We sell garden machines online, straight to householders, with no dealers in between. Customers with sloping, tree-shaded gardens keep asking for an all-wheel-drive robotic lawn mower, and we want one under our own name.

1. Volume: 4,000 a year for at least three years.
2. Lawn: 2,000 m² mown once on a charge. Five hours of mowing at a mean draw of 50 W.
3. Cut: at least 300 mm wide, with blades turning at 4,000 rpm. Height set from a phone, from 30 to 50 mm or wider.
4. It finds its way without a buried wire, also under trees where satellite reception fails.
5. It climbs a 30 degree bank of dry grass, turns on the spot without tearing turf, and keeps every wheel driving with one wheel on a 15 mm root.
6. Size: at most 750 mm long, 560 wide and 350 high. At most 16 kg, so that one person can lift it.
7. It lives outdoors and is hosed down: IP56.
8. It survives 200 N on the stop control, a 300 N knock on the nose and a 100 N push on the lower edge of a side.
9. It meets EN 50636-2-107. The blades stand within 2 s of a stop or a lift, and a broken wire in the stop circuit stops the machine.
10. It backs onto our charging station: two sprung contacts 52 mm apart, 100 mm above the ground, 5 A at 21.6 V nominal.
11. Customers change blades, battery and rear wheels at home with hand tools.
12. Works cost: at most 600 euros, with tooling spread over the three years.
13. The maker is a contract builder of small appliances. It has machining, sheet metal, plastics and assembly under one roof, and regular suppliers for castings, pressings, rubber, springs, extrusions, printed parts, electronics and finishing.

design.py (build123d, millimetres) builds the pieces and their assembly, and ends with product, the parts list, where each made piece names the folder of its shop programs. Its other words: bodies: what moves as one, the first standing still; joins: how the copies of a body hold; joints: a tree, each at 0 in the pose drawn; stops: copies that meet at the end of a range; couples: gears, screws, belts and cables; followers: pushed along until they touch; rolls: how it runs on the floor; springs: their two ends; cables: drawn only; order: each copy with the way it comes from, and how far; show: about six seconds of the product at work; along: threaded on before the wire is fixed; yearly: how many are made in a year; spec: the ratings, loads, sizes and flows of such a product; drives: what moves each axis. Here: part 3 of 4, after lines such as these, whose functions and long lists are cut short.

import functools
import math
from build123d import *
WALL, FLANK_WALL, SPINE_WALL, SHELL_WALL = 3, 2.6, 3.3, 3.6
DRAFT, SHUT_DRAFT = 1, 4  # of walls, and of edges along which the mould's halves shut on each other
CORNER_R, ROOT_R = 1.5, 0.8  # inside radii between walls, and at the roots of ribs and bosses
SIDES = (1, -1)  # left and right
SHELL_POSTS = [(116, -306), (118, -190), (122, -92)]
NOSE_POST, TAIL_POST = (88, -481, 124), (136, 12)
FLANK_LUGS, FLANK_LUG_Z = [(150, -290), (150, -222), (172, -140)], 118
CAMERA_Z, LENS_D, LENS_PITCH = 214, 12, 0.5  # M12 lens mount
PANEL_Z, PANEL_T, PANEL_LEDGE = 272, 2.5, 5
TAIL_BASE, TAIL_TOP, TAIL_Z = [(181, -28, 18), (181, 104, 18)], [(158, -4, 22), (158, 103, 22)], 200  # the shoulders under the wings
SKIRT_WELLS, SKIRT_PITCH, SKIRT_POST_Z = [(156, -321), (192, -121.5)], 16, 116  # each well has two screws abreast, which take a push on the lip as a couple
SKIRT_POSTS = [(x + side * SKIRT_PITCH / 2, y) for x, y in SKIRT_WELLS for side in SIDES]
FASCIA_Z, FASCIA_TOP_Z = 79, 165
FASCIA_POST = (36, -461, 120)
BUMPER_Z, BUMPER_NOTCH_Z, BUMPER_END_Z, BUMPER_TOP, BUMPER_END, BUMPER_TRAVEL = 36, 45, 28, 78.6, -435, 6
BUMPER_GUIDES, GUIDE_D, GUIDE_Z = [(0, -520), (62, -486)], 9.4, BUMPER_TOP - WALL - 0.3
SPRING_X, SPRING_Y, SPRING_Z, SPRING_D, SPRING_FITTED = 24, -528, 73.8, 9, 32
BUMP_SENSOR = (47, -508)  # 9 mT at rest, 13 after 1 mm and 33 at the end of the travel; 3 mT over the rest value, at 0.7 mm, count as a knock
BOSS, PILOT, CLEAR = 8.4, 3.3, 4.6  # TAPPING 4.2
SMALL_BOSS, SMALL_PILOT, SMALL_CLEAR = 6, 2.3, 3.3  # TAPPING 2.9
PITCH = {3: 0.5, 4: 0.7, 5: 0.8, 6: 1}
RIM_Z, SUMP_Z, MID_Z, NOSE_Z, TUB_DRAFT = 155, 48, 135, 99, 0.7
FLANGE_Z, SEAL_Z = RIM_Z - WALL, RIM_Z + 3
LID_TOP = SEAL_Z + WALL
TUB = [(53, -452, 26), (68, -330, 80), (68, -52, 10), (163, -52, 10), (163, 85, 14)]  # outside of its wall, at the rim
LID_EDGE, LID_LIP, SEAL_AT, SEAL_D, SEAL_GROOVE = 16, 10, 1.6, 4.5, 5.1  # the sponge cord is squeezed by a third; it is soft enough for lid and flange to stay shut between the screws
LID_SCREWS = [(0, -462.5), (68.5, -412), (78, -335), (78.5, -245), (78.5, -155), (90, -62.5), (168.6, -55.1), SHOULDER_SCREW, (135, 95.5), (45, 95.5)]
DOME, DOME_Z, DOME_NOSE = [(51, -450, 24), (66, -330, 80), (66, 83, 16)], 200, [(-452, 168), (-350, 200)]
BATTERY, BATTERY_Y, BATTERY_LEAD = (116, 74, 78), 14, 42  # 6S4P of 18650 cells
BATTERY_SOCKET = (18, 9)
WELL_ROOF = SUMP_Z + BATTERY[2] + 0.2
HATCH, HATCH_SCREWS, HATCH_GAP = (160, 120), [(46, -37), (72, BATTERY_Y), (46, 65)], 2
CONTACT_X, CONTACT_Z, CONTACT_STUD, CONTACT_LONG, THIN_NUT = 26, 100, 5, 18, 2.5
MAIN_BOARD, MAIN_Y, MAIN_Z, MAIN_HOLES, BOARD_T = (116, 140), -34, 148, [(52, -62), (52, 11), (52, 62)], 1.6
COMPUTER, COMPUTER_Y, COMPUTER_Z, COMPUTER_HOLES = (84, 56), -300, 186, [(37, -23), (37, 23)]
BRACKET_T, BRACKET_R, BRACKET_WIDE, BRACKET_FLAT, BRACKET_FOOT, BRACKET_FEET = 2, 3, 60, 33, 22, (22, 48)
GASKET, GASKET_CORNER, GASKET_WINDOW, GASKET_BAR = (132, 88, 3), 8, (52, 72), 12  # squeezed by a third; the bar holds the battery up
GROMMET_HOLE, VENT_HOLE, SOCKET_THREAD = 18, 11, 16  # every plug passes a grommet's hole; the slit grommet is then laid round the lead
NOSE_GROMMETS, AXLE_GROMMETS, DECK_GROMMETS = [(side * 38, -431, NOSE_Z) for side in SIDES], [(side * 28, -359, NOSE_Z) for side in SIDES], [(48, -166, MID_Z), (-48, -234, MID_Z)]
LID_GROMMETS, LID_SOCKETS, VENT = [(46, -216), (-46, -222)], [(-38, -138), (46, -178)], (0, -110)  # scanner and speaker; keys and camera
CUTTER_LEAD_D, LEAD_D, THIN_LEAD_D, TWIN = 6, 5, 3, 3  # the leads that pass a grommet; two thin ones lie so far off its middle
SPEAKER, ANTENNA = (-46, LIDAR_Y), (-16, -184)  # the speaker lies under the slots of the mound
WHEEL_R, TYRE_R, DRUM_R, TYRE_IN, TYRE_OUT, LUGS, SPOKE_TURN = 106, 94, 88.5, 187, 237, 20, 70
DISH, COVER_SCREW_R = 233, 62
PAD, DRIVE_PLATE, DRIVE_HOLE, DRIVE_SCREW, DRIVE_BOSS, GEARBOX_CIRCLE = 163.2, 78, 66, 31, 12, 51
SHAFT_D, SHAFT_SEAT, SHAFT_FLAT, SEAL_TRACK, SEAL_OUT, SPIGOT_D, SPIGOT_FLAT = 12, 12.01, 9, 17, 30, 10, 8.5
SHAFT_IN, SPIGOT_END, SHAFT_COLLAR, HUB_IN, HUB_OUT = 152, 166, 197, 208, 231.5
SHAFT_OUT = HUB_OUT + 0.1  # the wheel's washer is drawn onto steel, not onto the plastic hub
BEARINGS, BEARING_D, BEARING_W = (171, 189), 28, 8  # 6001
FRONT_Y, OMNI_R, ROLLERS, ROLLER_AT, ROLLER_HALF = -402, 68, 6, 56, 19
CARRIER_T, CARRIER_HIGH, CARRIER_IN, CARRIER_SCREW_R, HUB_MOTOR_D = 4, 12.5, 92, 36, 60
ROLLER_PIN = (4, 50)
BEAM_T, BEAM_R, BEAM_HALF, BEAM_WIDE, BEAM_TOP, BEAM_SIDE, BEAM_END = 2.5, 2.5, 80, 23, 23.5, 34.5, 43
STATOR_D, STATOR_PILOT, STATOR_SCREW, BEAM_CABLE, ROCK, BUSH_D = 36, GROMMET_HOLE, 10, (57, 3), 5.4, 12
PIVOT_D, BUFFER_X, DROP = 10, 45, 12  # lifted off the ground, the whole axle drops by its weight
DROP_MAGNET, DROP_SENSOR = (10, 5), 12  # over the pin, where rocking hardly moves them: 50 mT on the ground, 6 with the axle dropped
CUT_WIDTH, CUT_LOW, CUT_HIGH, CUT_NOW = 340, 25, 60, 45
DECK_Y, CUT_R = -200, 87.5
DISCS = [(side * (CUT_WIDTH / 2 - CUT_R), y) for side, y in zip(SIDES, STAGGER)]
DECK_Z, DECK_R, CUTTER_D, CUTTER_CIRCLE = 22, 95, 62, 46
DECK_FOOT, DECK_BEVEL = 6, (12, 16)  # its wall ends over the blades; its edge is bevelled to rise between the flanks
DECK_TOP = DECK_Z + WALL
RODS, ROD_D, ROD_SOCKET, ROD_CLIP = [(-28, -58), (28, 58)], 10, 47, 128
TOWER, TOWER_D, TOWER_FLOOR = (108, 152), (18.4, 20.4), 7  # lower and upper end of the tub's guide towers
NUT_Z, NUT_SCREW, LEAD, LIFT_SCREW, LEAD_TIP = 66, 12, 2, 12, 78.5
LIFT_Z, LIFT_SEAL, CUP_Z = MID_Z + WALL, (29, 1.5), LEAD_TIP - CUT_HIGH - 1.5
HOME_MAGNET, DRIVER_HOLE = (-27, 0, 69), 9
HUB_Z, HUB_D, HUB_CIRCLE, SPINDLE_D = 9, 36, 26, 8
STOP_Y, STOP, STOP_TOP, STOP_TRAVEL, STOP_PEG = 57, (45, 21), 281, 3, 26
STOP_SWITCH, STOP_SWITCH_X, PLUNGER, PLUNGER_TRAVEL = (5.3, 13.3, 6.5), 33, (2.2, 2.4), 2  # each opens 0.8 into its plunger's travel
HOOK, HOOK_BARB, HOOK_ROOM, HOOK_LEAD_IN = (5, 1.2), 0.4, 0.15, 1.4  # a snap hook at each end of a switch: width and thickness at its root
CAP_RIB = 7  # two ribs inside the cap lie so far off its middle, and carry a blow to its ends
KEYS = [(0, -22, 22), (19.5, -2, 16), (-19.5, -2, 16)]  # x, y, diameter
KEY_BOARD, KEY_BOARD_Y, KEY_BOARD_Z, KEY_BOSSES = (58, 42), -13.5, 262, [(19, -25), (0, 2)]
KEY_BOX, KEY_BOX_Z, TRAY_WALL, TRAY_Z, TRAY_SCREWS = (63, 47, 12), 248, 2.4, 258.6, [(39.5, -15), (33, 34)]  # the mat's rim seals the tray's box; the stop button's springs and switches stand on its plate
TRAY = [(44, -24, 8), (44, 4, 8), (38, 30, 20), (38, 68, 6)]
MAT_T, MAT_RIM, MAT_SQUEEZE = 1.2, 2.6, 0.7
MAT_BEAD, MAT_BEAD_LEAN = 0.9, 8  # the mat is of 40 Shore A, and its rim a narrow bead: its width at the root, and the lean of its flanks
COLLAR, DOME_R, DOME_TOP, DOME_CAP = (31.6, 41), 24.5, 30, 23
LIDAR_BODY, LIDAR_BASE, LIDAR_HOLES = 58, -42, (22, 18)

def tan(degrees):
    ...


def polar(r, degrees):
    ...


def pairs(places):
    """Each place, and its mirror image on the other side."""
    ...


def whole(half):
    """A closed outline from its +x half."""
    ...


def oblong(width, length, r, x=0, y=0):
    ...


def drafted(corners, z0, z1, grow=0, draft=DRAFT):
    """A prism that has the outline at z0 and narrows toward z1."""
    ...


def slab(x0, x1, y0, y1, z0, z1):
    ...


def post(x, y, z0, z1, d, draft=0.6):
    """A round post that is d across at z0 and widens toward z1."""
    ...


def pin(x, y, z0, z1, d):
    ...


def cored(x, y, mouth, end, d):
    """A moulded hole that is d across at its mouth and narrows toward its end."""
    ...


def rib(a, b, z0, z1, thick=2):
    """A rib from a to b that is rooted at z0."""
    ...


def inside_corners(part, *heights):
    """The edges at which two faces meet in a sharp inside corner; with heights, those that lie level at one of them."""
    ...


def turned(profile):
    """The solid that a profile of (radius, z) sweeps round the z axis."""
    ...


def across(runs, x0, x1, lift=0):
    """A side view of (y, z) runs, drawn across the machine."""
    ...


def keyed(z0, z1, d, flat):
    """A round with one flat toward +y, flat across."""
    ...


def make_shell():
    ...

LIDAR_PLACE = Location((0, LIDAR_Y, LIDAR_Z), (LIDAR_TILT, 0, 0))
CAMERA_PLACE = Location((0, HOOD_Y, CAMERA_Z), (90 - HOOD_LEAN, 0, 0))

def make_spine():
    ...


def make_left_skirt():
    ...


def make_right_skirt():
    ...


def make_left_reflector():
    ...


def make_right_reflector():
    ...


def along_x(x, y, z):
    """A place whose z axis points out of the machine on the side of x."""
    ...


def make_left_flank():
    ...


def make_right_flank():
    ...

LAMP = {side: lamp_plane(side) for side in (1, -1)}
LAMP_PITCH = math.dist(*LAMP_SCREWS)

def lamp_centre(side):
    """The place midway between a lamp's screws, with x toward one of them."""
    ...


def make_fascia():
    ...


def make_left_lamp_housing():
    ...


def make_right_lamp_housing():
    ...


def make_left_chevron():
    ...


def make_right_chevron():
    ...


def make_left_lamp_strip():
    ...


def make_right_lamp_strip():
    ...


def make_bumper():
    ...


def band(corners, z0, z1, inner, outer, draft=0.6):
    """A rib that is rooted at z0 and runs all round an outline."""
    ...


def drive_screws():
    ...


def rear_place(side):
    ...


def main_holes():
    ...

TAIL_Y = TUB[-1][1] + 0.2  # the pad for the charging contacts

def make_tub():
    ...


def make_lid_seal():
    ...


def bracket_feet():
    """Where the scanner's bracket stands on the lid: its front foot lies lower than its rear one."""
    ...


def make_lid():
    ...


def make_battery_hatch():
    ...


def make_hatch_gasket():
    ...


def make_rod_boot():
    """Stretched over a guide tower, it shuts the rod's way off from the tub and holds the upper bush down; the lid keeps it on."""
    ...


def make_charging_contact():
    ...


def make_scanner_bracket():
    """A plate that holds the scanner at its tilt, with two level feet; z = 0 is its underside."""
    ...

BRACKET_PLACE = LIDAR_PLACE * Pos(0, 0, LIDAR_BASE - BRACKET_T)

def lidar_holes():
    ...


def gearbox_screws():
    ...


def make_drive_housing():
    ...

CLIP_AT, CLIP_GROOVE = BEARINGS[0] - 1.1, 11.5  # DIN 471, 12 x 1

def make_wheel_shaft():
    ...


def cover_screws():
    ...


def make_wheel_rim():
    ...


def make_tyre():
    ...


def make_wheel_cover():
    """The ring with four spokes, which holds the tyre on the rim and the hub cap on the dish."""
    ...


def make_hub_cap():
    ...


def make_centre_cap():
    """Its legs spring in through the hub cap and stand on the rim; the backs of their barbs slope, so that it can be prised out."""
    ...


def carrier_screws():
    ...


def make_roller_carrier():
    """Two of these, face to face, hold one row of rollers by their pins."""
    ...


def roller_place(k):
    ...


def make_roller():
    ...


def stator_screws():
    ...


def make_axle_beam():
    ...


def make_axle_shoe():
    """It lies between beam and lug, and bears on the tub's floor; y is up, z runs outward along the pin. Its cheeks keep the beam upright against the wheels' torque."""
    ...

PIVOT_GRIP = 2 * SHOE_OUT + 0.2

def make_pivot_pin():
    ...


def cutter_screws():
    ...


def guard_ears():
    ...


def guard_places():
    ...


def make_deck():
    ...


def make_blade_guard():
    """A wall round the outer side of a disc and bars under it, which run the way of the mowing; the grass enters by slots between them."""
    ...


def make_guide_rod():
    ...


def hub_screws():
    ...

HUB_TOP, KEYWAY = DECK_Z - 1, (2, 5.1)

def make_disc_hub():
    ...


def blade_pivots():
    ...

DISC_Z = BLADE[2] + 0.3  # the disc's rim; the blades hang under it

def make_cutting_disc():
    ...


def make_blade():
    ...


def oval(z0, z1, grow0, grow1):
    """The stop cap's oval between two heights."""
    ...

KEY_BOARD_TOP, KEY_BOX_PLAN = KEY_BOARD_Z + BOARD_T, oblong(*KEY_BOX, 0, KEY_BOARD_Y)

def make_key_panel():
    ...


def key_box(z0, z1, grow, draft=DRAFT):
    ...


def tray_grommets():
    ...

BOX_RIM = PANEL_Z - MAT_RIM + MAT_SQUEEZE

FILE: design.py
def switch_ends():
    """The places at both ends of the stop switches, with y pointing away from the switch."""
    return [Pos(x, y, TRAY_Z) * Rot(0, 0, turn) * Pos(0, STOP_SWITCH[1] / 2) for x, y in pairs([(STOP_SWITCH_X, STOP_Y)]) for turn in (0, 180)]


HOOK_CATCH = STOP_SWITCH[2] + HOOK_ROOM


def hook_taper(side):
    """A side view of (y, z), as wide as a hook."""
    return across([[p] for p in side], -5, 5) & drafted(oblong(HOOK[0], 12, 0), -4, 10, 4 * tan(SHUT_DRAFT), SHUT_DRAFT)


def switch_hook():
    top, back = HOOK_CATCH + HOOK_LEAD_IN, HOOK[1] + 0.15
    return hook_taper([(0.05, HOOK_CATCH), (0.2, -4), (back + 0.1, -4), (back - 0.2, top), (0.3, top), (-HOOK_BARB, HOOK_CATCH + 0.3), (-HOOK_BARB, HOOK_CATCH)]).cut(slab(-9, 9, -9, 9, -5, -1))


def hook_window():
    """The mould's finger that forms a barb from below."""
    return hook_taper([(0.05, HOOK_CATCH), (0.2, -4), (-HOOK_BARB - 0.4 - (HOOK_CATCH + 4) * tan(SHUT_DRAFT), -4), (-HOOK_BARB - 0.4, HOOK_CATCH)])


def make_key_tray():
    under, floor = TRAY_Z - TRAY_WALL, KEY_BOX_Z + WALL
    with BuildPart() as tray:
        add([drafted(whole(TRAY), TRAY_Z, under, draft=0), key_box(under + 1, BOX_RIM, TRAY_WALL + 0.3), key_box(under + 1, KEY_BOX_Z, TRAY_WALL + 0.3)])
        fillet(tray.faces().sort_by(Axis.Z)[0].edges(), TRAY_WALL)
        add(key_box(BOX_RIM + 1, floor, 0), mode=Mode.SUBTRACT)
        fillet(inside_corners(tray.part, floor, under, TRAY_Z), TRAY_WALL / 2)
        add([rib((side * 17, KEY_BOARD_Y + KEY_BOX[1] / 2 + 1), (side * 17, STOP_Y + 8), under + 1, under - 5, 1.8) for side in SIDES])
        add([post(x, y, KEY_BOARD_Z, floor - 1, SMALL_BOSS) for x, y in pairs(KEY_BOSSES)])
        fillet([edge for edge in inside_corners(tray.part) if abs(edge.center().X) < KEY_BOX[0] / 2], ROOT_R)
        # Each switch snaps in under two hooks, between low walls
        add([end * switch_hook() for end in switch_ends()])
        add([end * rib((x, -4), (x, -2), -1, 2, 1.2) for end in switch_ends() for x in (STOP_SWITCH[0] / 2 + 0.65, -STOP_SWITCH[0] / 2 - 0.65)])
        add([end * hook_window() for end in switch_ends()], mode=Mode.SUBTRACT)
        add([*(cored(x, y, KEY_BOARD_Z, floor + 1, SMALL_PILOT) for x, y in pairs(KEY_BOSSES)), *(pin(x, y, z - 1, floor + 1, GROMMET_HOLE) for x, y, z in tray_grommets()),
             *(pin(x, y, under - 1, TRAY_Z + 1, SMALL_CLEAR) for x, y in pairs([*TRAY_SCREWS, (STOP_PEG, STOP_Y)]))], mode=Mode.SUBTRACT)
    return tray.part


STOP_ROOF, PLUNGER_Z = STOP_TOP - 2.2, TRAY_Z + STOP_SWITCH[2] + PLUNGER[1]


def make_stop_cap():
    ribs = [rib(a, b, STOP_ROOF + 1, PANEL_Z - 1, 1.4) for a, b in (((0, STOP_Y - STOP[1]), (0, STOP_Y + STOP[1])), *(((-STOP[0], STOP_Y + y), (STOP[0], STOP_Y + y)) for y in (CAP_RIB, -CAP_RIB)))]
    with BuildPart() as cap:
        add([oval(PANEL_Z - 2, PANEL_Z, 2, 2), oval(PANEL_Z, STOP_TOP - 3, 0, -0.1), oval(STOP_TOP - 3, STOP_TOP, -0.1, -4.5)])
        add([hollow.cut(*ribs) for hollow in (oval(PANEL_Z - 3, STOP_TOP - 4, -2, -2.3), oval(STOP_TOP - 4, STOP_ROOF, -2.3, -5))], mode=Mode.SUBTRACT)
        for side in SIDES:
            peg, x, pusher = (side * STOP_PEG, STOP_Y), side * STOP_SWITCH_X, PLUNGER_Z + STOP_TRAVEL - PLUNGER_TRAVEL + 0.2
            add([post(*peg, TRAY_Z + STOP_TRAVEL + 1, STOP_ROOF + 1, 4), post(*peg, TRAY_Z - TRAY_WALL - 2, TRAY_Z + STOP_TRAVEL + 2, 2.7, 0.5)])
            add([rib((x - 2.2, STOP_Y), (x + 2.2, STOP_Y), STOP_ROOF + 1, pusher, 1.5), rib((x, STOP_Y - 3), (x, STOP_Y + 3), STOP_ROOF + 1, pusher, 1.5)])
    return cap.part


SWITCH_TOP, MAT_Z = KEY_BOARD_TOP + 5.05, PANEL_Z - MAT_T


def make_key_mat():
    with BuildPart() as mat:
        add(key_box(PANEL_Z, MAT_Z, TRAY_WALL + 0.1, 0))
        add(band(KEY_BOX_PLAN, MAT_Z, PANEL_Z - MAT_RIM, (TRAY_WALL - MAT_BEAD) / 2, (TRAY_WALL + MAT_BEAD) / 2, MAT_BEAD_LEAN))
        for x, y, d in KEYS:
            add(Pos(x, y) * turned([(0, SWITCH_TOP + 0.2), (2.2, SWITCH_TOP + 0.2), (2.6, MAT_Z + 0.5), (d / 2, MAT_Z + 0.5), (d / 2 - 0.1, PANEL_Z + PANEL_T + 0.2), (d / 2 - 0.8, PANEL_Z + PANEL_T + 0.8), (0, PANEL_Z + PANEL_T + 0.8)]))
    return mat.part


def make_scanner_collar():
    inner, outer = COLLAR
    with BuildPart() as collar:
        add(turned([(inner, 0), (outer, 0), (outer, 1.4), (outer - 1.5, 3), (inner + 1, 3), (inner + 0.1, 2.2)]))
    return collar.part


BEZEL_PROFILE = [(LENS_D / 2, 0), (9.5, 0), (9.5, 2.5), (9, 3), (7, 3), (LENS_D / 2, 2.2)]


def make_lens_ring():
    with BuildPart() as ring:
        add(turned(BEZEL_PROFILE))
    return ring.part


def bare_board(size, corner, holes):
    with BuildPart() as board:
        with BuildSketch():
            RectangleRounded(*size, corner)
            for x, y, d in holes:
                with Locations((x, y)):
                    Circle(d / 2, mode=Mode.SUBTRACT)
        extrude(amount=BOARD_T)
    return board.part


MAIN_BOARD_CORNER, KEY_BOARD_CORNER, LAMP_BOARD_CORNER = 3, 9.5, 3
MAIN_BOARD_HOLES, FUSE_PEG = [(x, y, 3.2) for x, y in pairs(MAIN_HOLES)], (21, 41, 2.4)
KEY_BOARD_HOLES = [(x, y - KEY_BOARD_Y, 3.2) for x, y in pairs(KEY_BOSSES)]
LAMP_BOARD, LAMP_BOARD_Y = (32, 33), 5.5
LAMP_BOARD_HOLES = [(x, -LAMP_BOARD_Y, 3.2) for x in (LAMP_PITCH / 2, -LAMP_PITCH / 2)]


def make_main_board():
    return bare_board(MAIN_BOARD, MAIN_BOARD_CORNER, [*MAIN_BOARD_HOLES, FUSE_PEG])


def make_key_board():
    return bare_board(KEY_BOARD, KEY_BOARD_CORNER, KEY_BOARD_HOLES)


def make_lamp_board():
    return bare_board(LAMP_BOARD, LAMP_BOARD_CORNER, LAMP_BOARD_HOLES)


# ================================================================ bought parts
def revolved(profile):
    with BuildPart() as part:
        add(turned(profile))
    return part.part


def ring(bore, outside, z0, z1):
    return revolved([(bore / 2, z0), (outside / 2, z0), (outside / 2, z1), (bore / 2, z1)])


def make_tapping_screw(d, long):
    head, high = {4.2: (8, 3.5), 2.9: (5.5, 2.4)}[d]
    return revolved([(0, -long), (0.1 * d, -long), (d / 2, 0.8 * d - long), (d / 2, 0), (head / 2, 0), (head / 2, 0.58 * high), (0.325 * head, high), (0, high)])


def make_button_screw(d, long):
    head, high = {3: (5.7, 1.65), 4: (7.6, 2.2), 5: (9.5, 2.75), 6: (10.5, 3.3)}[d]
    return revolved([(0, -long), (0.4 * d, -long), (d / 2, 0.1 * d - long), (d / 2, 0), (head / 2, 0), (head / 2, 0.15 * high), (0.45 * head, 0.4 * high), (0.2 * head, high), (0, high)])


def make_cap_screw(long):
    return revolved([(0, -long), (1.55, -long), (2, 0.5 - long), (2, 0), (3.5, 0), (3.5, 3.6), (3.15, 4), (0, 4)])


def make_blade_screw():
    return revolved([(0, -DISC_Z - 6), (2, -DISC_Z - 6), (2, -DISC_Z), (3, -DISC_Z), (3, 0), (5.5, 0), (5.5, 1), (4, 2), (0, 2)])


def make_nut(thread, flats, high):
    with BuildPart() as nut:
        with BuildSketch():
            RegularPolygon(flats / 2, 6, major_radius=False)
            Circle(thread / 2, mode=Mode.SUBTRACT)
        extrude(amount=high)
    return nut.part


def make_lock_nut():
    with BuildPart() as nut:
        add([make_nut(CONTACT_STUD, 8, 4.7), turned([(2.5, 4.7), (3.75, 4.7), (3.2, 6.2), (2.5, 6.2)])])
    return nut.part


def make_clip(groove, outside, mouth):
    with BuildPart() as clip:
        with BuildSketch():
            Circle(outside / 2)
            Circle(groove / 2, mode=Mode.SUBTRACT)
            Rectangle(outside, mouth, align=(Align.MIN, Align.CENTER), mode=Mode.SUBTRACT)
        extrude(amount=1)
    return clip.part


def make_bush(outside, long):
    """A flanged polymer bush for a 10 mm shaft; its flange lies on z = 0."""
    r = outside / 2
    return revolved([(5.03, -long), (r - 0.4, -long), (r, 0.5 - long), (r, 0), (r + 3, 0), (r + 3, 1), (5.03, 1)])


def make_clip_bush():
    r, grip = BUSH_D / 2, TOWER_FLOOR + 0.1
    with BuildPart() as bush:
        add(turned([(5.03, -grip - 2), (r - 0.3, -grip - 2), (r + 0.5, -grip - 0.4), (r + 0.5, -grip), (r, -grip), (r, 0), (r + 3, 0), (r + 3, 1), (5.03, 1)]))
        add([Rot(0, 0, a) * slab(-9, 9, -0.5, 0.5, -grip - 3, -1) for a in (45, 135)], mode=Mode.SUBTRACT)
    return bush.part


def make_grommet(wall, bore, places=(0,)):
    """Its bores are drawn as the leads stretch them, and its slit as the hole presses it shut."""
    r = GROMMET_HOLE / 2
    with BuildPart() as grommet:
        add(turned([(0, -1.5), (r - 0.3, -1.5), (r + 1.3, 0), (r + 0.7, 0), (r + 0.7, wall), (r + 2, wall), (r + 1.5, wall + 1.5), (0, wall + 1.5)]))
        add([pin(x, 0, -2, wall + 2, bore) for x in places], mode=Mode.SUBTRACT)
    return grommet.part


def make_ring_terminal():
    with BuildPart() as terminal:
        add([pin(0, 0, 0, 0.8, 9), slab(-2, 2, 0, 12, 0, 0.8), Pos(0, 0, 2.3) * Rot(-90, 0, 0) * pin(0, 0, 8, 16, 4.4)])
        add(pin(0, 0, -1, 2, CONTACT_STUD + 0.3), mode=Mode.SUBTRACT)
    return terminal.part


def make_battery():
    with BuildPart() as pack:
        add(make_block(*BATTERY, 5))
        fillet(pack.faces().sort_by(Axis.Z)[-1].edges(), 2)
        add(drafted(oblong(*BATTERY_SOCKET, 1, 0, BATTERY_LEAD - BATTERY_Y), BATTERY[2] - 7, BATTERY[2] + 1, 2.6, 0), mode=Mode.SUBTRACT)
    return pack.part


def make_battery_socket():
    """It snaps into the well's roof, whose underside is z = 0."""
    body = oblong(*BATTERY_SOCKET, 1)
    with BuildPart() as socket:
        add([drafted(body, -7.1, WALL + 6, -0.1, 0), drafted(body, -1.5, 0, 2, 0), drafted(oblong(BATTERY_SOCKET[0] + 1, 4, 0), WALL + 0.05, WALL + 3, draft=12)])
    return socket.part


SOCKET_FLANGE, SOCKET_TOP, SOCKET_TAIL, PLUG_THREAD, PLUG_OUTLET = 4, 13, 9, 12, (28, 24)


def make_panel_socket():
    """An M12 socket after IEC 61076-2-101; its flange, with the O-ring, lies on z = 0."""
    r = SOCKET_THREAD / 2
    return revolved([(0, -SOCKET_TAIL), (r, -SOCKET_TAIL), (r, 0), (10, 0), (10, SOCKET_FLANGE), (PLUG_THREAD / 2, SOCKET_FLANGE), (PLUG_THREAD / 2, SOCKET_TOP), (0, SOCKET_TOP)])


def make_angled_plug():
    reach, high = PLUG_OUTLET
    with BuildPart() as plug:
        add([pin(0, 0, SOCKET_FLANGE + 1, high + 6, 15), Pos(0, 0, high) * Rot(-90, 0, 0) * pin(0, 0, 0, reach, 10)])
        add(pin(0, 0, 0, SOCKET_TOP, PLUG_THREAD), mode=Mode.SUBTRACT)
    return plug.part


def make_stop_switch():
    with BuildPart() as switch:
        add(make_block(*STOP_SWITCH, 0.5))
        add(pin(0, 0, 1, STOP_SWITCH[2], PLUNGER[0] + 0.1), mode=Mode.SUBTRACT)
    return switch.part


def make_plunger():
    r, top = PLUNGER[0] / 2, STOP_SWITCH[2] + PLUNGER[1]
    return revolved([(0, 1 + PLUNGER_TRAVEL + 0.2), (r, 1 + PLUNGER_TRAVEL + 0.2), (r, top - 0.4), (r - 0.4, top), (0, top)])


def make_vent():
    r = VENT_HOLE / 2
    return revolved([(0, -2), (r - 0.5, -2), (r + 0.4, 0), (r - 0.05, 0), (r - 0.05, WALL), (8.5, WALL), (8.5, WALL + 4), (7, WALL + 5.5), (0, WALL + 5.5)])


def make_o_ring(bore, cord):
    with BuildPart() as seal:
        Torus((bore + cord) / 2, cord / 2)
    return seal.part


def make_shaft_seal():
    r = SEAL_OUT / 2
    return revolved([(SEAL_TRACK / 2 - 0.2, 1.5), (SEAL_TRACK / 2 + 1.5, 0), (r + 0.2, 0), (r + 0.2, 7), (SEAL_TRACK / 2 + 0.4, 7), (SEAL_TRACK / 2 + 0.4, 3)])


GEARBOX_FACE, MOTOR_END, MOTOR_D = PAD - 3.5, 68, 42


def make_rear_gearmotor():
    r = MOTOR_D / 2
    with BuildPart() as case:
        add(turned([(0, MOTOR_END), (r - 2, MOTOR_END), (r, MOTOR_END + 2), (r, 113), (r - 1, 113), (r - 1, 116), (r, 116), (r, GEARBOX_FACE), (30, GEARBOX_FACE), (30, PAD), (9.1, PAD), (9.1, 145.9), (0, 145.9)]))
        add([pin(x, y, GEARBOX_FACE - 1, PAD + 1, CLEAR) for x, y in gearbox_screws()], mode=Mode.SUBTRACT)
    return case.part


def make_gearmotor_output():
    with BuildPart() as output:
        add(pin(0, 0, 146, SPIGOT_END - 2.5, 18))
        add(keyed(SHAFT_IN - 1, SPIGOT_END, SPIGOT_D + 0.05, SPIGOT_FLAT + 0.05), mode=Mode.SUBTRACT)
    return output.part


ROWS = [CARRIER_IN + CARRIER_HIGH, CARRIER_IN + 3 * CARRIER_HIGH]
CARRIER_OUT, ROTOR_IN = CARRIER_IN + 4 * CARRIER_HIGH, CARRIER_IN - 6


def make_hub_stator():
    with BuildPart() as stator:
        add(turned([(0, BEAM_HALF - BEAM_T), (STATOR_PILOT / 2 - 0.1, BEAM_HALF - BEAM_T), (STATOR_PILOT / 2 - 0.1, BEAM_HALF), (STATOR_D / 2, BEAM_HALF), (STATOR_D / 2, CARRIER_OUT - 8), (0, CARRIER_OUT - 8)]))
        add([pin(x, y, BEAM_HALF, BEAM_HALF + 10, 4) for x, y in stator_screws()], mode=Mode.SUBTRACT)
    return stator.part


def make_hub_rotor():
    r, bore = HUB_MOTOR_D / 2, STATOR_D / 2 + 0.05
    with BuildPart() as rotor:
        add(turned([(bore, ROTOR_IN), (41, ROTOR_IN), (41, CARRIER_IN), (r, CARRIER_IN), (r, CARRIER_OUT), (r - 2, CARRIER_OUT + 2), (0, CARRIER_OUT + 2), (0, CARRIER_OUT - 7.9), (bore, CARRIER_OUT - 7.9)]))
        add([pin(x, y, ROTOR_IN - 1, CARRIER_IN + 1, 4) for x, y in carrier_screws()], mode=Mode.SUBTRACT)
    return rotor.part


def make_roller_pin():
    r, half = ROLLER_PIN[0] / 2, ROLLER_PIN[1]
    return revolved([(0, 0), (r - 0.4, 0), (r, 0.4), (r, half - 0.4), (r - 0.4, half), (0, half)])


CUTTER_TOP, SPINDLE_END = DECK_TOP + 44, HUB_Z - 2


def make_blade_motor():
    r = CUTTER_D / 2
    with BuildPart() as case:
        add(turned([(6.05, DECK_Z), (11, DECK_Z), (11, DECK_TOP), (r - 1, DECK_TOP), (r, DECK_TOP + 1), (r, CUTTER_TOP - 3), (r - 3, CUTTER_TOP), (0, CUTTER_TOP), (0, CUTTER_TOP - 5.9), (6.05, CUTTER_TOP - 5.9)]))
        add([pin(*polar(CUTTER_CIRCLE / 2, a), DECK_TOP, DECK_TOP + 9, 4) for a in range(45, 360, 90)], mode=Mode.SUBTRACT)
    return case.part


def make_blade_spindle():
    with BuildPart() as spindle:
        add([pin(0, 0, SPINDLE_END, HUB_TOP, SPINDLE_D - 0.02), pin(0, 0, HUB_TOP, CUTTER_TOP - 6, 12), slab(3, KEYWAY[1] - 0.2, 0.02 - KEYWAY[0] / 2, KEYWAY[0] / 2 - 0.02, SPINDLE_END + 1, HUB_TOP - 2)])
        add(pin(0, 0, SPINDLE_END, SPINDLE_END + 11, 4), mode=Mode.SUBTRACT)
    return spindle.part


def make_lift_gearmotor():
    with BuildPart() as case:
        add(turned([(4.05, -WALL), (6, -WALL), (6, 0), (18, 0), (18, 22), (14, 22), (14, 50), (12, 52), (0, 52), (0, 10.1), (4.05, 10.1)]))
        add([pin(x, 0, 0, 7, 3) for x in (LIFT_SCREW, -LIFT_SCREW)], mode=Mode.SUBTRACT)
    return case.part


NUT_FLANGE, NUT_BARREL = 3.5, 12


def make_lead_screw():
    tip = LEAD_TIP - LIFT_Z
    return revolved([(0, tip), (3, tip), (4, tip + 1), (4, 10), (0, 10)])


def make_lift_nut():
    with BuildPart() as nut:
        with BuildSketch():
            SlotCenterToCenter(2 * NUT_SCREW - 5, 14, rotation=90)
        extrude(amount=NUT_FLANGE)
        add(pin(0, 0, -NUT_BARREL, 0, 10.4))
        add([pin(0, 0, -NUT_BARREL, NUT_FLANGE, 8), *(pin(0, y, -1, NUT_FLANGE, 3) for y in (NUT_SCREW, -NUT_SCREW))], mode=Mode.SUBTRACT)
    return nut.part


def make_block(width, length, high, corner):
    with BuildPart() as block:
        with BuildSketch():
            RectangleRounded(width, length, corner)
        extrude(amount=high)
    return block.part


def make_computer():
    """A carrier board with the module and its heat sink under it; z = 0 is the board's top."""
    with BuildPart() as computer:
        add([drafted(oblong(*COMPUTER, 3), -BOARD_T, 0, draft=0), slab(-31, 31, -24, 24, -8, -BOARD_T), *(slab(x - 0.75, x + 0.75, -24, 24, -28, -8) for x in range(-30, 31, 6))])
        add([pin(x, y, -2, 1, 3.2) for x, y in pairs(COMPUTER_HOLES)], mode=Mode.SUBTRACT)
    return computer.part


def make_scanner():
    centre = DOME_TOP - DOME_R + 2
    with BuildPart() as scanner:
        add([drafted(oblong(LIDAR_BODY, LIDAR_BODY, 8), LIDAR_BASE, -14, draft=0), turned([(0, -14), (31, -14), (31, 3), (30, 4.5), (DOME_R, 7.5), (0, 7.5)])])
        add([Pos(0, 0, centre) * Solid.make_sphere(DOME_R) & pin(0, 0, 6, DOME_TOP - 1, 60), pin(0, 0, DOME_TOP - 3, DOME_TOP, DOME_CAP)])
        add(ring(DOME_CAP - 3.4, DOME_CAP - 2, DOME_TOP - 0.5, DOME_TOP), mode=Mode.SUBTRACT)
        add([pin(x, y, LIDAR_BASE, LIDAR_BASE + 6, 3) for x, y in lidar_holes()], mode=Mode.SUBTRACT)
    return scanner.part


CAMERA_LONG = 18


def make_camera():
    r = LENS_D / 2
    return revolved([(0, -SPINE_WALL - CAMERA_LONG), (10, -SPINE_WALL - CAMERA_LONG), (10, -SPINE_WALL), (r, -SPINE_WALL), (r, 2.2), (4.6, 2.2), (4.4, 1.4), (2.5, 2), (0, 2.2)])


def make_speaker():
    return revolved([(0, 0), (12, 0), (12, 4), (18, 7), (18, 10), (16, 10), (6, 7.5), (0, 8.5)])


def make_magnet(d, high):
    return revolved([(0, 0), (d / 2 - 0.15, 0), (d / 2, 0.2), (d / 2, high - 0.2), (d / 2 - 0.15, high), (0, high)])


def make_buffer():
    return revolved([(0, 0), (5, 0), (4.2, -3), (0, -3)])


BUMPER_WIRE, STOP_WIRE, STOP_SPRING_D = 0.9, 0.5, 6


def make_bumper_spring():
    return ring(SPRING_D - 2 * BUMPER_WIRE, SPRING_D, 0, SPRING_FITTED)


def make_stop_spring():
    return ring(STOP_SPRING_D - 2 * STOP_WIRE, STOP_SPRING_D, 0, STOP_ROOF - TRAY_Z)


# ================================================================ places
def down(x, y, z):
    """A screw's place, with its shank pointing down."""
    return Pos(x, y, z)


def up(x, y, z):
    return Pos(x, y, z) * Rot(180, 0, 0)


def wheel_place(side):
    return rear_place(side) * Rot(0, 0, SPOKE_TURN)


def front_place(side):
    return Location((0, FRONT_Y, OMNI_R), (0, 90 * side, 0))


def row_place(side, row):
    return front_place(side) * Pos(0, 0, ROWS[row]) * Rot(0, 0, 90 * (row + 1 - side))


def contact_place(x):
    return Location((x, TAIL_Y, CONTACT_Z), (-90, 0, 0))


def lamp_board_place(side):
    return lamp_centre(side) * Pos(0, LAMP_BOARD_Y, -WALL - BOARD_T)


AXLE, DECK = Pos(0, FRONT_Y, OMNI_R), Pos(0, DECK_Y, CUT_NOW)
PIVOT = AXLE * Pos(0, -PIVOT_GRIP / 2, 0) * Rot(-90, 0, 0)
ROLLER_PLACES = [row_place(side, row) * roller_place(k) for side in SIDES for row in (0, 1) for k in range(ROLLERS)]
DISC_PLACES, GUARD_PLACES = [DECK * Pos(x, y) for x, y in DISCS], [DECK * place for place in guard_places()]
BLADE_PLACES = [disc * Pos(x, y) * Rot(0, 0, math.degrees(math.atan2(y, x))) for disc in DISC_PLACES for x, y in blade_pivots()]
TAIL_WALL = TAIL_Y - TUB[-1][1] + WALL + (FLANGE_Z - CONTACT_Z + 4) * tan(TUB_DRAFT)
TERMINAL_AT = -TAIL_WALL - 1 - THIN_NUT  # the terminal is clamped between two nuts, so that no plastic lies in its joint
STOP_SPRING = STOP_ROOF - TRAY_Z
SCANNER_HOLE, SPEAKER_HOLE = ((x, y, DOME_Z - WALL) for x, y in LID_GROMMETS)
KEY_PLUG, CAMERA_PLUG = (Pos(x, y, DOME_Z) for x, y in LID_SOCKETS)
HALL = (10, 18, 5)
BUMP_PLACES = [Pos(x, y + BUMPER_TRAVEL, FASCIA_Z + WALL) for x, y in pairs([BUMP_SENSOR])]
HALL_PLACES = [*(Pos(0, FRONT_Y + side * DROP_SENSOR, NOSE_Z + WALL) * Rot(0, 0, -90 * side) for side in SIDES), Pos(HOME_MAGNET[0], DECK_Y, MID_Z + WALL)]
SWITCH_PLACES = [Pos(side * STOP_SWITCH_X, STOP_Y, TRAY_Z) for side in SIDES]

if __name__ == "__main__":
    screw, small_screw, m4_screw, m3_screw = make_tapping_screw(4.2, 16), make_tapping_screw(2.9, 9.5), make_button_screw(4, 10), make_button_screw(3, 8)
    housing, shaft, rim, tyre, wheel_cover, hub_cap, centre_cap = make_drive_housing(), make_wheel_shaft(), make_wheel_rim(), make_tyre(), make_wheel_cover(), make_hub_cap(), make_centre_cap()
    carrier, roller, roller_pin, rod, hub, disc, blade = make_roller_carrier(), make_roller(), make_roller_pin(), make_guide_rod(), make_disc_hub(), make_cutting_disc(), make_blade()
    shoe, guard, e_clip, grommet, lamp_board = make_axle_shoe(), make_blade_guard(), make_clip(8, 16, 6.5), make_grommet(WALL, LEAD_D), make_lamp_board()
    assembly = Compound(children=[
        Location() * make_tub(),  # Tub-1
        Location() * make_lid_seal(),  # Lid seal-1
        Location() * make_lid(),  # Lid-1
        *[down(x, y, LID_TOP) * screw for x, y in pairs(LID_SCREWS)],  # Lid screw
        *[Pos(*place) * grommet for place in (*AXLE_GROMMETS, SCANNER_HOLE, tray_grommets()[0])],  # Grommet
        *[Pos(*place) * make_grommet(WALL, CUTTER_LEAD_D) for place in DECK_GROMMETS],  # Large grommet
        Pos(*SPEAKER_HOLE) * make_grommet(WALL, THIN_LEAD_D),  # Small grommet-1
        *[Pos(*place) * make_grommet(WALL, THIN_LEAD_D, (TWIN, -TWIN)) for place in (*NOSE_GROMMETS, tray_grommets()[1])],  # Twin grommet
        *[place * make_panel_socket() for place in (KEY_PLUG, CAMERA_PLUG)],  # Lid socket
        *[place * up(0, 0, -WALL) * make_nut(SOCKET_THREAD, 19, 3) for place in (KEY_PLUG, CAMERA_PLUG)],  # Socket nut
        *[place * make_angled_plug() for place in (KEY_PLUG, CAMERA_PLUG)],  # Angled plug
        Pos(*VENT, DOME_Z - WALL) * make_vent(),  # Vent-1
        Pos(0, BATTERY_Y, SUMP_Z) * make_battery(),  # Battery-1
        Pos(0, BATTERY_LEAD, WELL_ROOF) * make_battery_socket(),  # Battery socket-1
        Pos(0, BATTERY_Y, SUMP_Z - (HATCH_GAP + GASKET[2]) / 2) * make_hatch_gasket(),  # Hatch gasket-1
        Location() * make_battery_hatch(),  # Battery hatch-1
        *[up(x, y, SUMP_Z - HATCH_GAP - WALL) * screw for x, y in pairs(HATCH_SCREWS)],  # Hatch screw
        *[contact_place(side * CONTACT_X) * ring(5, 15, -0.1, 0.9) for side in SIDES],  # Contact seal
        *[contact_place(side * CONTACT_X) * Pos(0, 0, 0.8) * make_charging_contact() for side in SIDES],  # Charging contact
        *[contact_place(side * CONTACT_X) * up(0, 0, -TAIL_WALL) * ring(5.3, 10, 0, 1) for side in SIDES],  # Contact washer
        *[contact_place(side * CONTACT_X) * up(0, 0, -TAIL_WALL - 1) * make_nut(CONTACT_STUD, 8, THIN_NUT) for side in SIDES],  # Stud nut
        *[contact_place(side * CONTACT_X) * up(0, 0, TERMINAL_AT) * make_ring_terminal() for side in SIDES],  # Ring terminal
        *[contact_place(side * CONTACT_X) * up(0, 0, TERMINAL_AT - 0.8) * make_lock_nut() for side in SIDES],  # Contact nut
        Pos(0, MAIN_Y, MAIN_Z) * make_main_board(),  # Main board-1
        *[down(x, y, MAIN_Z + BOARD_T) * small_screw for x, y in main_holes()],  # Main board screw
        Pos(0, COMPUTER_Y, COMPUTER_Z) * make_computer(),  # Computer-1
        *[up(x, COMPUTER_Y + y, COMPUTER_Z - BOARD_T) * small_screw for x, y in pairs(COMPUTER_HOLES)],  # Computer screw

        Pos(*SPEAKER, DOME_Z) * make_speaker(),  # Speaker-1
        Pos(*ANTENNA, DOME_Z - WALL - 3) * make_block(16, 60, 3, 2),  # Antenna-1
        *[place * make_block(*HALL, 1.5) for place in HALL_PLACES],  # Hall switch
        *[place * make_block(*HALL, 1.5) for place in BUMP_PLACES],  # Bumper sensor
        BRACKET_PLACE * make_scanner_bracket(),  # Scanner bracket-1
        LIDAR_PLACE * make_scanner(),  # LiDAR scanner-1
        *[BRACKET_PLACE * up(x, y, 0) * make_button_screw(3, 6) for x, y in lidar_holes()],  # Scanner screw
        *[down(x, y, z + BRACKET_T) * small_screw for x, y, z in bracket_feet()],  # Bracket screw

        *[rear_place(side) * housing for side in SIDES],  # Drive housing
        *[rear_place(side) * Pos(0, 0, PAD + 0.75) * make_o_ring(68, 2) for side in SIDES],  # Housing O-ring
        *[rear_place(side) * down(x, y, PAD + DRIVE_BOSS + WALL) * screw for side in SIDES for x, y in drive_screws()],  # Housing screw
        *[rear_place(side) * make_rear_gearmotor() for side in SIDES],  # Rear gearmotor
        *[wheel_place(side) * make_gearmotor_output() for side in SIDES],  # Gearmotor output
        *[rear_place(side) * up(x, y, GEARBOX_FACE) * screw for side in SIDES for x, y in gearbox_screws()],  # Gearmotor screw
        *[rear_place(side) * Pos(0, 0, z) * ring(17.2, BEARING_D, 0, BEARING_W) for side in SIDES for z in BEARINGS],  # Bearing outer ring
        *[rear_place(side) * Pos(0, 0, z) * ring(SHAFT_D, 17.1, 0, BEARING_W) for side in SIDES for z in BEARINGS],  # Bearing inner ring
        *[rear_place(side) * Pos(0, 0, SHAFT_COLLAR + 0.5) * make_shaft_seal() for side in SIDES],  # Shaft seal
        *[wheel_place(side) * shaft for side in SIDES],  # Wheel shaft
        *[wheel_place(side) * Pos(0, 0, BEARINGS[0] - 1) * make_clip(CLIP_GROOVE, 15.4, 2) for side in SIDES],  # Circlip
        *[wheel_place(side) * rim for side in SIDES],  # Wheel rim
        *[wheel_place(side) * tyre for side in SIDES],  # Tyre
        *[wheel_place(side) * hub_cap for side in SIDES],  # Hub cap
        *[wheel_place(side) * wheel_cover for side in SIDES],  # Wheel cover
        *[wheel_place(side) * up(x, y, DISH - WALL) * small_screw for side in SIDES for x, y in cover_screws()],  # Wheel cover screw
        *[wheel_place(side) * Pos(0, 0, SHAFT_OUT) * ring(6.4, 18, 0, 1.6) for side in SIDES],  # Wheel washer
        *[wheel_place(side) * down(0, 0, SHAFT_OUT + 1.6) * make_button_screw(6, 16) for side in SIDES],  # Wheel screw
        *[wheel_place(side) * centre_cap for side in SIDES],  # Centre cap

        AXLE * make_axle_beam(),  # Axle beam-1
        *[AXLE * Rot(90 * way, 0, 0) * Pos(0, 0, BEAM_WIDE) * make_bush(BUSH_D, 4) for way in (1, -1)],  # Axle bush
        *[AXLE * Rot(-90, 0, 0) * Pos(x, -z, BEAM_WIDE - BEAM_T) * make_grommet(BEAM_T, LEAD_D + 1) for x, z in pairs([BEAM_CABLE])],  # Axle grommet
        *[AXLE * Pos(0, side * DROP_SENSOR, BEAM_TOP) * make_magnet(*DROP_MAGNET) for side in SIDES],  # Axle magnet
        *[AXLE * Rot(0, 0, turn) * Rot(90, 0, 0) * shoe for turn in (0, 180)],  # Axle shoe
        PIVOT * make_pivot_pin(),  # Pivot pin-1
        PIVOT * Pos(0, 0, PIVOT_GRIP) * Rot(0, 0, -90) * e_clip,  # Pivot clip-1
        *[Pos(side * BUFFER_X, FRONT_Y, NOSE_Z) * make_buffer() for side in SIDES],  # Axle buffer
        *[front_place(side) * make_hub_stator() for side in SIDES],  # Hub motor stator
        *[front_place(side) * make_hub_rotor() for side in SIDES],  # Hub motor rotor
        *[front_place(side) * up(x, y, BEAM_HALF - BEAM_T) * m4_screw for side in SIDES for x, y in stator_screws()],  # Stator screw
        *[row_place(side, row) * Rot(flip, 0, 0) * carrier for side in SIDES for row in (0, 1) for flip in (180, 0)],  # Roller carrier
        *[place * roller for place in ROLLER_PLACES],  # Roller
        *[place * Pos(0, 0, -ROLLER_PIN[1] / 2) * roller_pin for place in ROLLER_PLACES],  # Roller pin
        *[front_place(side) * down(x, y, CARRIER_OUT) * make_cap_screw(55) for side in SIDES for x, y in carrier_screws()],  # Carrier screw

        Pos(0, DECK_Y, LIFT_Z) * make_lift_gearmotor(),  # Lift gearmotor-1
        Pos(0, DECK_Y, LIFT_Z) * make_lead_screw(),  # Lead screw-1
        *[up(side * LIFT_SCREW, DECK_Y, MID_Z) * m3_screw for side in SIDES],  # Lift motor screw
        Pos(0, DECK_Y, LIFT_Z - 0.38 * LIFT_SEAL[1]) * make_o_ring(*LIFT_SEAL),  # Lift motor O-ring-1
        *[up(x, DECK_Y + y, TOWER[0]) * make_clip_bush() for x, y in RODS],  # Lower guide bush
        *[down(x, DECK_Y + y, TOWER[1]) * make_bush(14, 8) for x, y in RODS],  # Upper guide bush
        *[Pos(x, DECK_Y + y) * make_rod_boot() for x, y in RODS],  # Rod boot
        DECK * make_deck(),  # Deck-1
        DECK * Pos(0, 0, NUT_Z) * make_lift_nut(),  # Lift nut-1
        *[DECK * up(0, y, NUT_Z - WALL) * m3_screw for y in (NUT_SCREW, -NUT_SCREW)],  # Lift nut screw
        DECK * Pos(*HOME_MAGNET) * ring(3.3, 12, 0, 3),  # Deck magnet-1
        DECK * Pos(*HOME_MAGNET) * down(0, 0, 3) * small_screw,  # Deck magnet screw-1
        *[DECK * Pos(x, y) * rod for x, y in RODS],  # Guide rod
        *[DECK * up(x, y, DECK_Z) * make_button_screw(5, 12) for x, y in RODS],  # Rod screw
        *[DECK * Pos(x, y, ROD_CLIP) * Rot(0, 0, 90 + math.copysign(90, -x)) * e_clip for x, y in RODS],  # Rod clip
        *[place * make_blade_motor() for place in DISC_PLACES],  # Blade motor
        *[place * make_blade_spindle() for place in DISC_PLACES],  # Blade spindle
        *[DECK * up(x, y, DECK_Z) * m4_screw for x, y in cutter_screws()],  # Blade motor screw
        *[place * hub for place in DISC_PLACES],  # Disc hub
        *[place * disc for place in DISC_PLACES],  # Cutting disc
        *[place * up(x, y, HUB_Z - WALL) * m4_screw for place in DISC_PLACES for x, y in hub_screws()],  # Disc screw
        *[place * up(0, 0, HUB_Z - 2.5) * ring(4.3, 12, 0, 1) for place in DISC_PLACES],  # Spindle washer
        *[place * up(0, 0, HUB_Z - 3.5) * m4_screw for place in DISC_PLACES],  # Spindle screw
        *[place * up(0, 0, DISC_Z) * ring(4, 5, -6, 0) for place in BLADE_PLACES],  # Blade insert
        *[place * blade for place in BLADE_PLACES],  # Blade
        *[place * up(0, 0, 0) * make_blade_screw() for place in BLADE_PLACES],  # Blade screw
        *[place * guard for place in GUARD_PLACES],  # Blade guard
        *[place * up(x, y, DECK_FOOT - WALL) * screw for place in GUARD_PLACES for x, y in guard_ears()],  # Guard screw

        Location() * make_left_flank(),  # Left flank-1
        Location() * make_right_flank(),  # Right flank-1
        *[along_x(x, y, FLANK_LUG_Z) * up(0, 0, -WALL) * screw for x, y in pairs(FLANK_LUGS)],  # Flank screw
        Location() * make_left_skirt(),  # Left skirt-1
        Location() * make_right_skirt(),  # Right skirt-1
        Location() * make_left_reflector(),  # Left reflector-1
        Location() * make_right_reflector(),  # Right reflector-1
        *[up(x, y, SKIRT_POST_Z - WALL) * screw for x, y in pairs(SKIRT_POSTS)],  # Skirt screw
        Location() * make_fascia(),  # Fascia-1
        *[up(x, y, z - WALL) * screw for x, y, z in pairs([FASCIA_POST])],  # Fascia screw
        LAMP[1].location * make_left_lamp_housing(),  # Left lamp housing-1
        LAMP[-1].location * make_right_lamp_housing(),  # Right lamp housing-1
        LAMP[1].location * make_left_chevron(),  # Left chevron-1
        LAMP[-1].location * make_right_chevron(),  # Right chevron-1
        LAMP[1].location * make_left_lamp_strip(),  # Left lamp strip-1
        LAMP[-1].location * make_right_lamp_strip(),  # Right lamp strip-1
        *[lamp_board_place(side) * lamp_board for side in SIDES],  # Lamp board
        *[lamp_board_place(side) * up(x, y, 0) * make_tapping_screw(2.9, 13) for side in SIDES for x, y, _ in LAMP_BOARD_HOLES],  # Lamp screw
        Location() * make_bumper(),  # Bumper-1
        *[Pos(side * SPRING_X, SPRING_Y, SPRING_Z) * Rot(-90, 0, 0) * make_bumper_spring() for side in SIDES],  # Bumper spring
        *[Pos(x, y, BUMPER_TOP - WALL - 0.1) * make_magnet(6, 3) for x, y in pairs([BUMP_SENSOR])],  # Bumper magnet
        *[up(x, y, GUIDE_Z) * ring(5.3, 20, 0, 1.2) for x, y in pairs(BUMPER_GUIDES)],  # Bumper washer
        *[up(x, y, GUIDE_Z - 1.2) * screw for x, y in pairs(BUMPER_GUIDES)],  # Bumper screw

        Location() * make_shell(),  # Shell-1
        Location() * make_spine(),  # Spine-1
        *[up(x, y, FLANGE_Z) * screw for x, y in pairs(SHELL_POSTS)],  # Shell screw
        *[up(x, y, z - WALL) * screw for x, y, z in pairs([NOSE_POST])],  # Nose screw
        *[up(x, y, TAIL_Z - SPINE_WALL) * screw for x, y in pairs([TAIL_POST])],  # Wing screw
        LIDAR_PLACE * make_scanner_collar(),  # Scanner collar-1
        CAMERA_PLACE * make_camera(),  # Camera-1
        CAMERA_PLACE * make_lens_ring(),  # Lens ring-1
        Location() * make_key_panel(),  # Key panel-1
        Location() * make_key_mat(),  # Key mat-1
        Location() * make_stop_cap(),  # Stop button-1
        *[Pos(side * STOP_PEG, STOP_Y, TRAY_Z) * make_stop_spring() for side in SIDES],  # Stop spring
        Location() * make_key_tray(),  # Key tray-1
        *[up(x, y, TRAY_Z - TRAY_WALL) * small_screw for x, y in pairs(TRAY_SCREWS)],  # Key tray screw
        *[place * make_stop_switch() for place in SWITCH_PLACES],  # Stop switch
        *[place * make_plunger() for place in SWITCH_PLACES],  # Switch plunger
        Pos(0, KEY_BOARD_Y, KEY_BOARD_Z) * make_key_board(),  # Key board-1
        *[down(x, y, KEY_BOARD_TOP) * small_screw for x, y in pairs(KEY_BOSSES)],  # Key board screw
    ])


# ================================================================ product
UP, DOWN, AHEAD, ASTERN = (0, 0, 1), (0, 0, -1), (0, -1, 0), (0, 1, 0)
HANDS = list(zip((0, 1), SIDES, ("left", "right")))


def copies(name, count=1, lot=0):
    """The names of one lot of count copies."""
    return [f"{name}-{lot * count + k + 1}" for k in range(count)]


def at(place, *point):
    return [round(v, 3) for v in (place * Pos(*point)).position]


def way(place, *direction):
    return [round(v, 5) for v in (place * Pos(*direction)).position - place.position]


def made(name, material, finish, **more):
    return name, {"folder": name.lower().replace(" ", "_"), "material": material, "finish": finish, **more}


def unit(name, bought, grams, material, finish, **more):
    return name, {"bought": bought, "grams": grams, "material": material, "finish": finish, **more}


def standard(bought, *names):
    return [(name, {"bought": bought}) for name in names]


def stainless(bought, *names, grade=" A2"):
    return [(name, {"bought": bought + grade, "material": "stainless steel 304", "finish": STEEL}) for name in names]


def locked(bought, *names, by="thread lock"):
    return stainless(bought, *names, grade=f" A2 with {by}")


def threads(places, d, z0, z1, male=False, pitch=None):
    return [{"male": male, "d": d, "pitch": pitch or PITCH[d], "from": [x, y, z0], "to": [x, y, z1]} for x, y in places]


def put(names, direction=None, travel=25):
    return {"put": names, "from": list(direction), "travel": travel} if direction else {"put": names}


def group(name, steps, direction, travel):
    return [{"group": name, "steps": steps}, put(["@" + name], direction, travel)]


def hinge(name, on, point, axis, **more):
    return {"name": name, "type": "hinge", "on": on, "moves": name, "at": list(point), "axis": list(axis), **more}


def slide(name, point, axis, low, high, **more):
    return {"name": name, "type": "slide", "on": "chassis", "moves": name, "at": list(point), "axis": list(axis), "range": [low, high], **more}


BLACK, SATIN, GRAPHITE, ORANGE, STEEL = "#161617 plastic", "#202022 plastic", "#343436 plastic", "#ff6400 plastic", "stainless steel"
REAR_MOTOR = "brushless gear motor 42 mm, 21.6 V 40 W, planetary 60:1, with Hall encoder and CAN driver on its own logic supply"
FRONT_MOTOR = "sealed brushless geared hub motor 60 mm, 21.6 V 25 W, planetary 30:1, with Hall encoder and CAN driver on its own logic supply"
CUTTER = "sealed brushless blade motor 62 mm, 21.6 V 110 W, 4000 rpm, with Hall encoder and CAN driver on its own logic supply"
LIFT_MOTOR = "DC gear motor 36 mm, 21.6 V 4 W, 120 rpm, with shaft seal, Hall encoder, suppression capacitor and Tr8x2 lead screw"
SNAP_SWITCH = "sealed subminiature snap switch with leads, IP67, normally closed, 0.1 A"
CENTRE = [(0, 0)]

PIECES = dict([
    made("Shell", "ASA", "#f6f6f6 plastic"), made("Spine", "ASA", SATIN), made("Fascia", "ASA", BLACK), made("Bumper", "PP", GRAPHITE),
    *(piece for hand in ("Left", "Right") for piece in (
        made(hand + " flank", "ASA", SATIN), made(hand + " skirt", "ASA", "#2a2a2c plastic"), made(hand + " reflector", "PC", ORANGE),
        made(hand + " lamp housing", "PC", BLACK), made(hand + " chevron", "PC", ORANGE), made(hand + " lamp strip", "PC", "#e4e4e4 plastic"))),
    made("Tub", "ASA", SATIN), made("Lid", "ASA", GRAPHITE), made("Battery hatch", "ASA", SATIN), made("Hatch gasket", "foam", "black rubber"),
    made("Charging contact", "brass C360", "nickel"), made("Scanner bracket", "aluminium 5052-H32", "aluminium"), made("Scanner collar", "ASA", GRAPHITE),
    made("Lens ring", "aluminium 6061-T6", "black anodised aluminium", threads=threads(CENTRE, LENS_D, 0, 2.2, pitch=LENS_PITCH)),
    made("Key panel", "ASA", BLACK), made("Key tray", "ASA", BLACK), made("Key mat", "silicone", "#2c2c2e rubber"), made("Stop button", "ASA", "#ea1c24 plastic"),
    made("Stop spring", "stainless steel 304", STEEL), made("Bumper spring", "stainless steel 304", STEEL),
    made("Main board", "FR4", "green"), made("Key board", "FR4", "green"), made("Lamp board", "FR4", "white"),
    made("Drive housing", "PBT-GF30", BLACK), made("Wheel shaft", "stainless steel 303", STEEL), made("Wheel rim", "PP-GF30", BLACK), made("Tyre", "rubber EPDM", "black rubber"),
    made("Wheel cover", "ASA", "#3e3e40 plastic"), made("Hub cap", "ASA", SATIN), made("Centre cap", "PP", SATIN),
    made("Axle beam", "stainless steel 304", STEEL), made("Axle shoe", "acetal (POM)", BLACK), made("Pivot pin", "stainless steel 303", STEEL),
    made("Roller carrier", "PBT-GF30", BLACK), made("Roller", "rubber EPDM", "black rubber"),
    made("Deck", "PP-GF30", BLACK), made("Guide rod", "stainless steel 303", STEEL), made("Disc hub", "aluminium 6061-T6", "aluminium"), made("Cutting disc", "PA6-GF30", BLACK),
    made("Blade", "stainless steel 420", STEEL), made("Blade guard", "PP-GF30", BLACK), made("Rod boot", "rubber EPDM", "black rubber"),
    unit("Rear gearmotor", REAR_MOTOR, 620, "steel", "zinc steel"), unit("Gearmotor output", REAR_MOTOR, 30, "steel", "steel"),
    unit("Hub motor stator", FRONT_MOTOR, 270, "stainless steel 304", STEEL, threads=threads(stator_screws(), 4, BEAM_HALF, BEAM_HALF + 10)),
    unit("Hub motor rotor", FRONT_MOTOR, 310, "aluminium", "black anodised aluminium", threads=threads(carrier_screws(), 4, CARRIER_IN, ROTOR_IN)),
    unit("Blade motor", CUTTER, 360, "aluminium", "aluminium", threads=threads([polar(CUTTER_CIRCLE / 2, a) for a in range(45, 360, 90)], 4, DECK_TOP, DECK_TOP + 9)),
    unit("Blade spindle", CUTTER, 40, "stainless steel 304", STEEL, threads=threads(CENTRE, 4, SPINDLE_END, SPINDLE_END + 11)),
    unit("Lift gearmotor", LIFT_MOTOR, 140, "steel", "zinc steel", threads=threads(pairs([(LIFT_SCREW, 0)]), 3, 0, 7)),
    unit("Lead screw", LIFT_MOTOR, 22, "stainless steel 304", STEEL, threads=threads(CENTRE, 8, -WALL, LEAD_TIP - LIFT_Z, True, LEAD)),
    unit("Lift nut", "flange nut Tr8x2, brass, with two M3 holes", 13, "brass C360", "brass",
         threads=threads(CENTRE, 8, NUT_FLANGE, -NUT_BARREL, pitch=LEAD) + threads([(0, side * NUT_SCREW) for side in SIDES], 3, 0, NUT_FLANGE)),
    unit("Battery", "lithium-ion battery pack 6S4P, 21.6 V 14 Ah, 40 A peak, with protection board, fuse and thermistor", 1400, "ABS", "#2a5fb0 plastic"),
    unit("Computer", "navigation computer module 24 V 7 W with heat sink, inertial sensor, Wi-Fi and Bluetooth", 130, "aluminium", "black anodised aluminium"),
    unit("LiDAR scanner", "dome 3D LiDAR scanner 24 V 6 W, IP67", 240, "aluminium", "#0b0b0c plastic", threads=threads(lidar_holes(), 3, LIDAR_BASE, LIDAR_BASE + 6)),
    unit("Camera", "sealed USB camera module 5 V with M12 lens", 12, "aluminium", "#0c0c16 plastic", threads=threads(CENTRE, LENS_D, -SPINE_WALL, 2.2, True, LENS_PITCH)),
    unit("Speaker", "waterproof speaker 36 mm, 8 ohm 2 W", 14, "ABS", BLACK), unit("Antenna", "adhesive Wi-Fi and Bluetooth antenna", 4, "ABS", BLACK),
    unit("Hall switch", "potted Hall switch sensor 3 to 24 V, on at 20 mT, off at 12 mT", 2, "ABS", BLACK), unit("Vent", "snap-in membrane pressure vent, IP67", 2, "PA6", BLACK),
    unit("Bumper sensor", "potted linear Hall sensor 3.3 V, 15 mV per mT", 2, "ABS", BLACK), unit("Stop switch", SNAP_SWITCH, 2, "PA6", BLACK), unit("Switch plunger", SNAP_SWITCH, 0.1, "acetal (POM)", "white plastic"),
    unit("Lid socket", "M12 panel socket with leads and O-ring, 8 poles, IP67", 14, "brass C360", "nickel",
         threads=threads(CENTRE, SOCKET_THREAD, -SOCKET_TAIL, 0, True, 1.5) + threads(CENTRE, PLUG_THREAD, SOCKET_TOP, SOCKET_FLANGE, True, 1)),
    unit("Socket nut", "lock nut M16 x 1.5, brass", 3, "brass C360", "nickel", threads=threads(CENTRE, SOCKET_THREAD, 0, 3, pitch=1.5)),
    unit("Angled plug", "moulded M12 plug, angled, 8 poles, IP67", 16, "PA6", BLACK, threads=threads(CENTRE, PLUG_THREAD, SOCKET_FLANGE + 1, SOCKET_TOP, pitch=1)),
    unit("Lid seal", f"closed-cell silicone sponge seal cord {SEAL_D} mm, spliced to a ring", 8, "foam", "#b0b0b0 rubber"),
    *(unit(name, f"slit sealing grommet IP66 for {leads}, {GROMMET_HOLE} mm hole in 3 mm", 2, "rubber EPDM", "black rubber")
      for name, leads in (("Large grommet", "a 6 mm lead"), ("Grommet", "a 5 mm lead"), ("Small grommet", "a 3 mm lead"), ("Twin grommet", "two 3 mm leads"))),
    unit("Battery socket", "snap-in blind-mating battery socket, 45 A", 7, "PA6", BLACK), unit("Ring terminal", "crimp ring terminal M5 for 1.5 mm2", 1, "brass C260", "tin"),
    unit("Deck magnet", "neodymium ring magnet 12 x 3.3 x 3, nickel plated", 2.4, "steel", "chrome"),
    unit("Axle grommet", f"slit cable grommet for an {GROMMET_HOLE} mm hole in 2.5 mm", 2, "rubber EPDM", "black rubber"),
    unit("Contact seal", "sealing washer 5 x 15 x 1", 0.2, "rubber EPDM", "black rubber"), unit("Shaft seal", "rotary shaft seal 17 x 30 x 7", 5, "rubber NBR", "black rubber"),
    unit("Axle bush", "flanged polymer bush 10 x 12 x 5", 0.5, "acetal (POM)", "#d8d0a0 plastic"),
    unit("Upper guide bush", "flanged polymer bush 10 x 14 x 9", 1.2, "acetal (POM)", "#d8d0a0 plastic"), unit("Lower guide bush", "clip-in polymer bush 10 x 12 for a 7 mm wall", 0.7, "acetal (POM)", "#d8d0a0 plastic"),
    unit("Circlip", "circlip DIN 471 12 x 1", 0.5, "spring steel", "blackened steel", flexible=True),
    unit("Wheel washer", "large washer ISO 7093 M6, A2", 2.8, "stainless steel 304", STEEL), unit("Bumper washer", "fender washer 5.3 x 20 x 1.2, A2", 2.8, "stainless steel 304", STEEL),
    unit("Spindle washer", "large washer ISO 7093 M4, A2", 0.8, "stainless steel 304", STEEL),
    unit("Blade screw", "mower blade shoulder screw M4, A2, with thread lock", 2, "stainless steel 304", STEEL, threads=threads(CENTRE, 4, -DISC_Z, -DISC_Z - 6, True)),
    *stainless("TAPPING 4.2x16", *(use + " screw" for use in ("Lid", "Hatch", "Housing", "Gearmotor", "Flank", "Skirt", "Fascia", "Bumper", "Shell", "Nose", "Wing", "Guard"))),
    *stainless("TAPPING 2.9x9.5", *(use + " screw" for use in ("Main board", "Computer", "Bracket", "Wheel cover", "Deck magnet", "Key board", "Key tray"))), *stainless("TAPPING 2.9x13", "Lamp screw"),
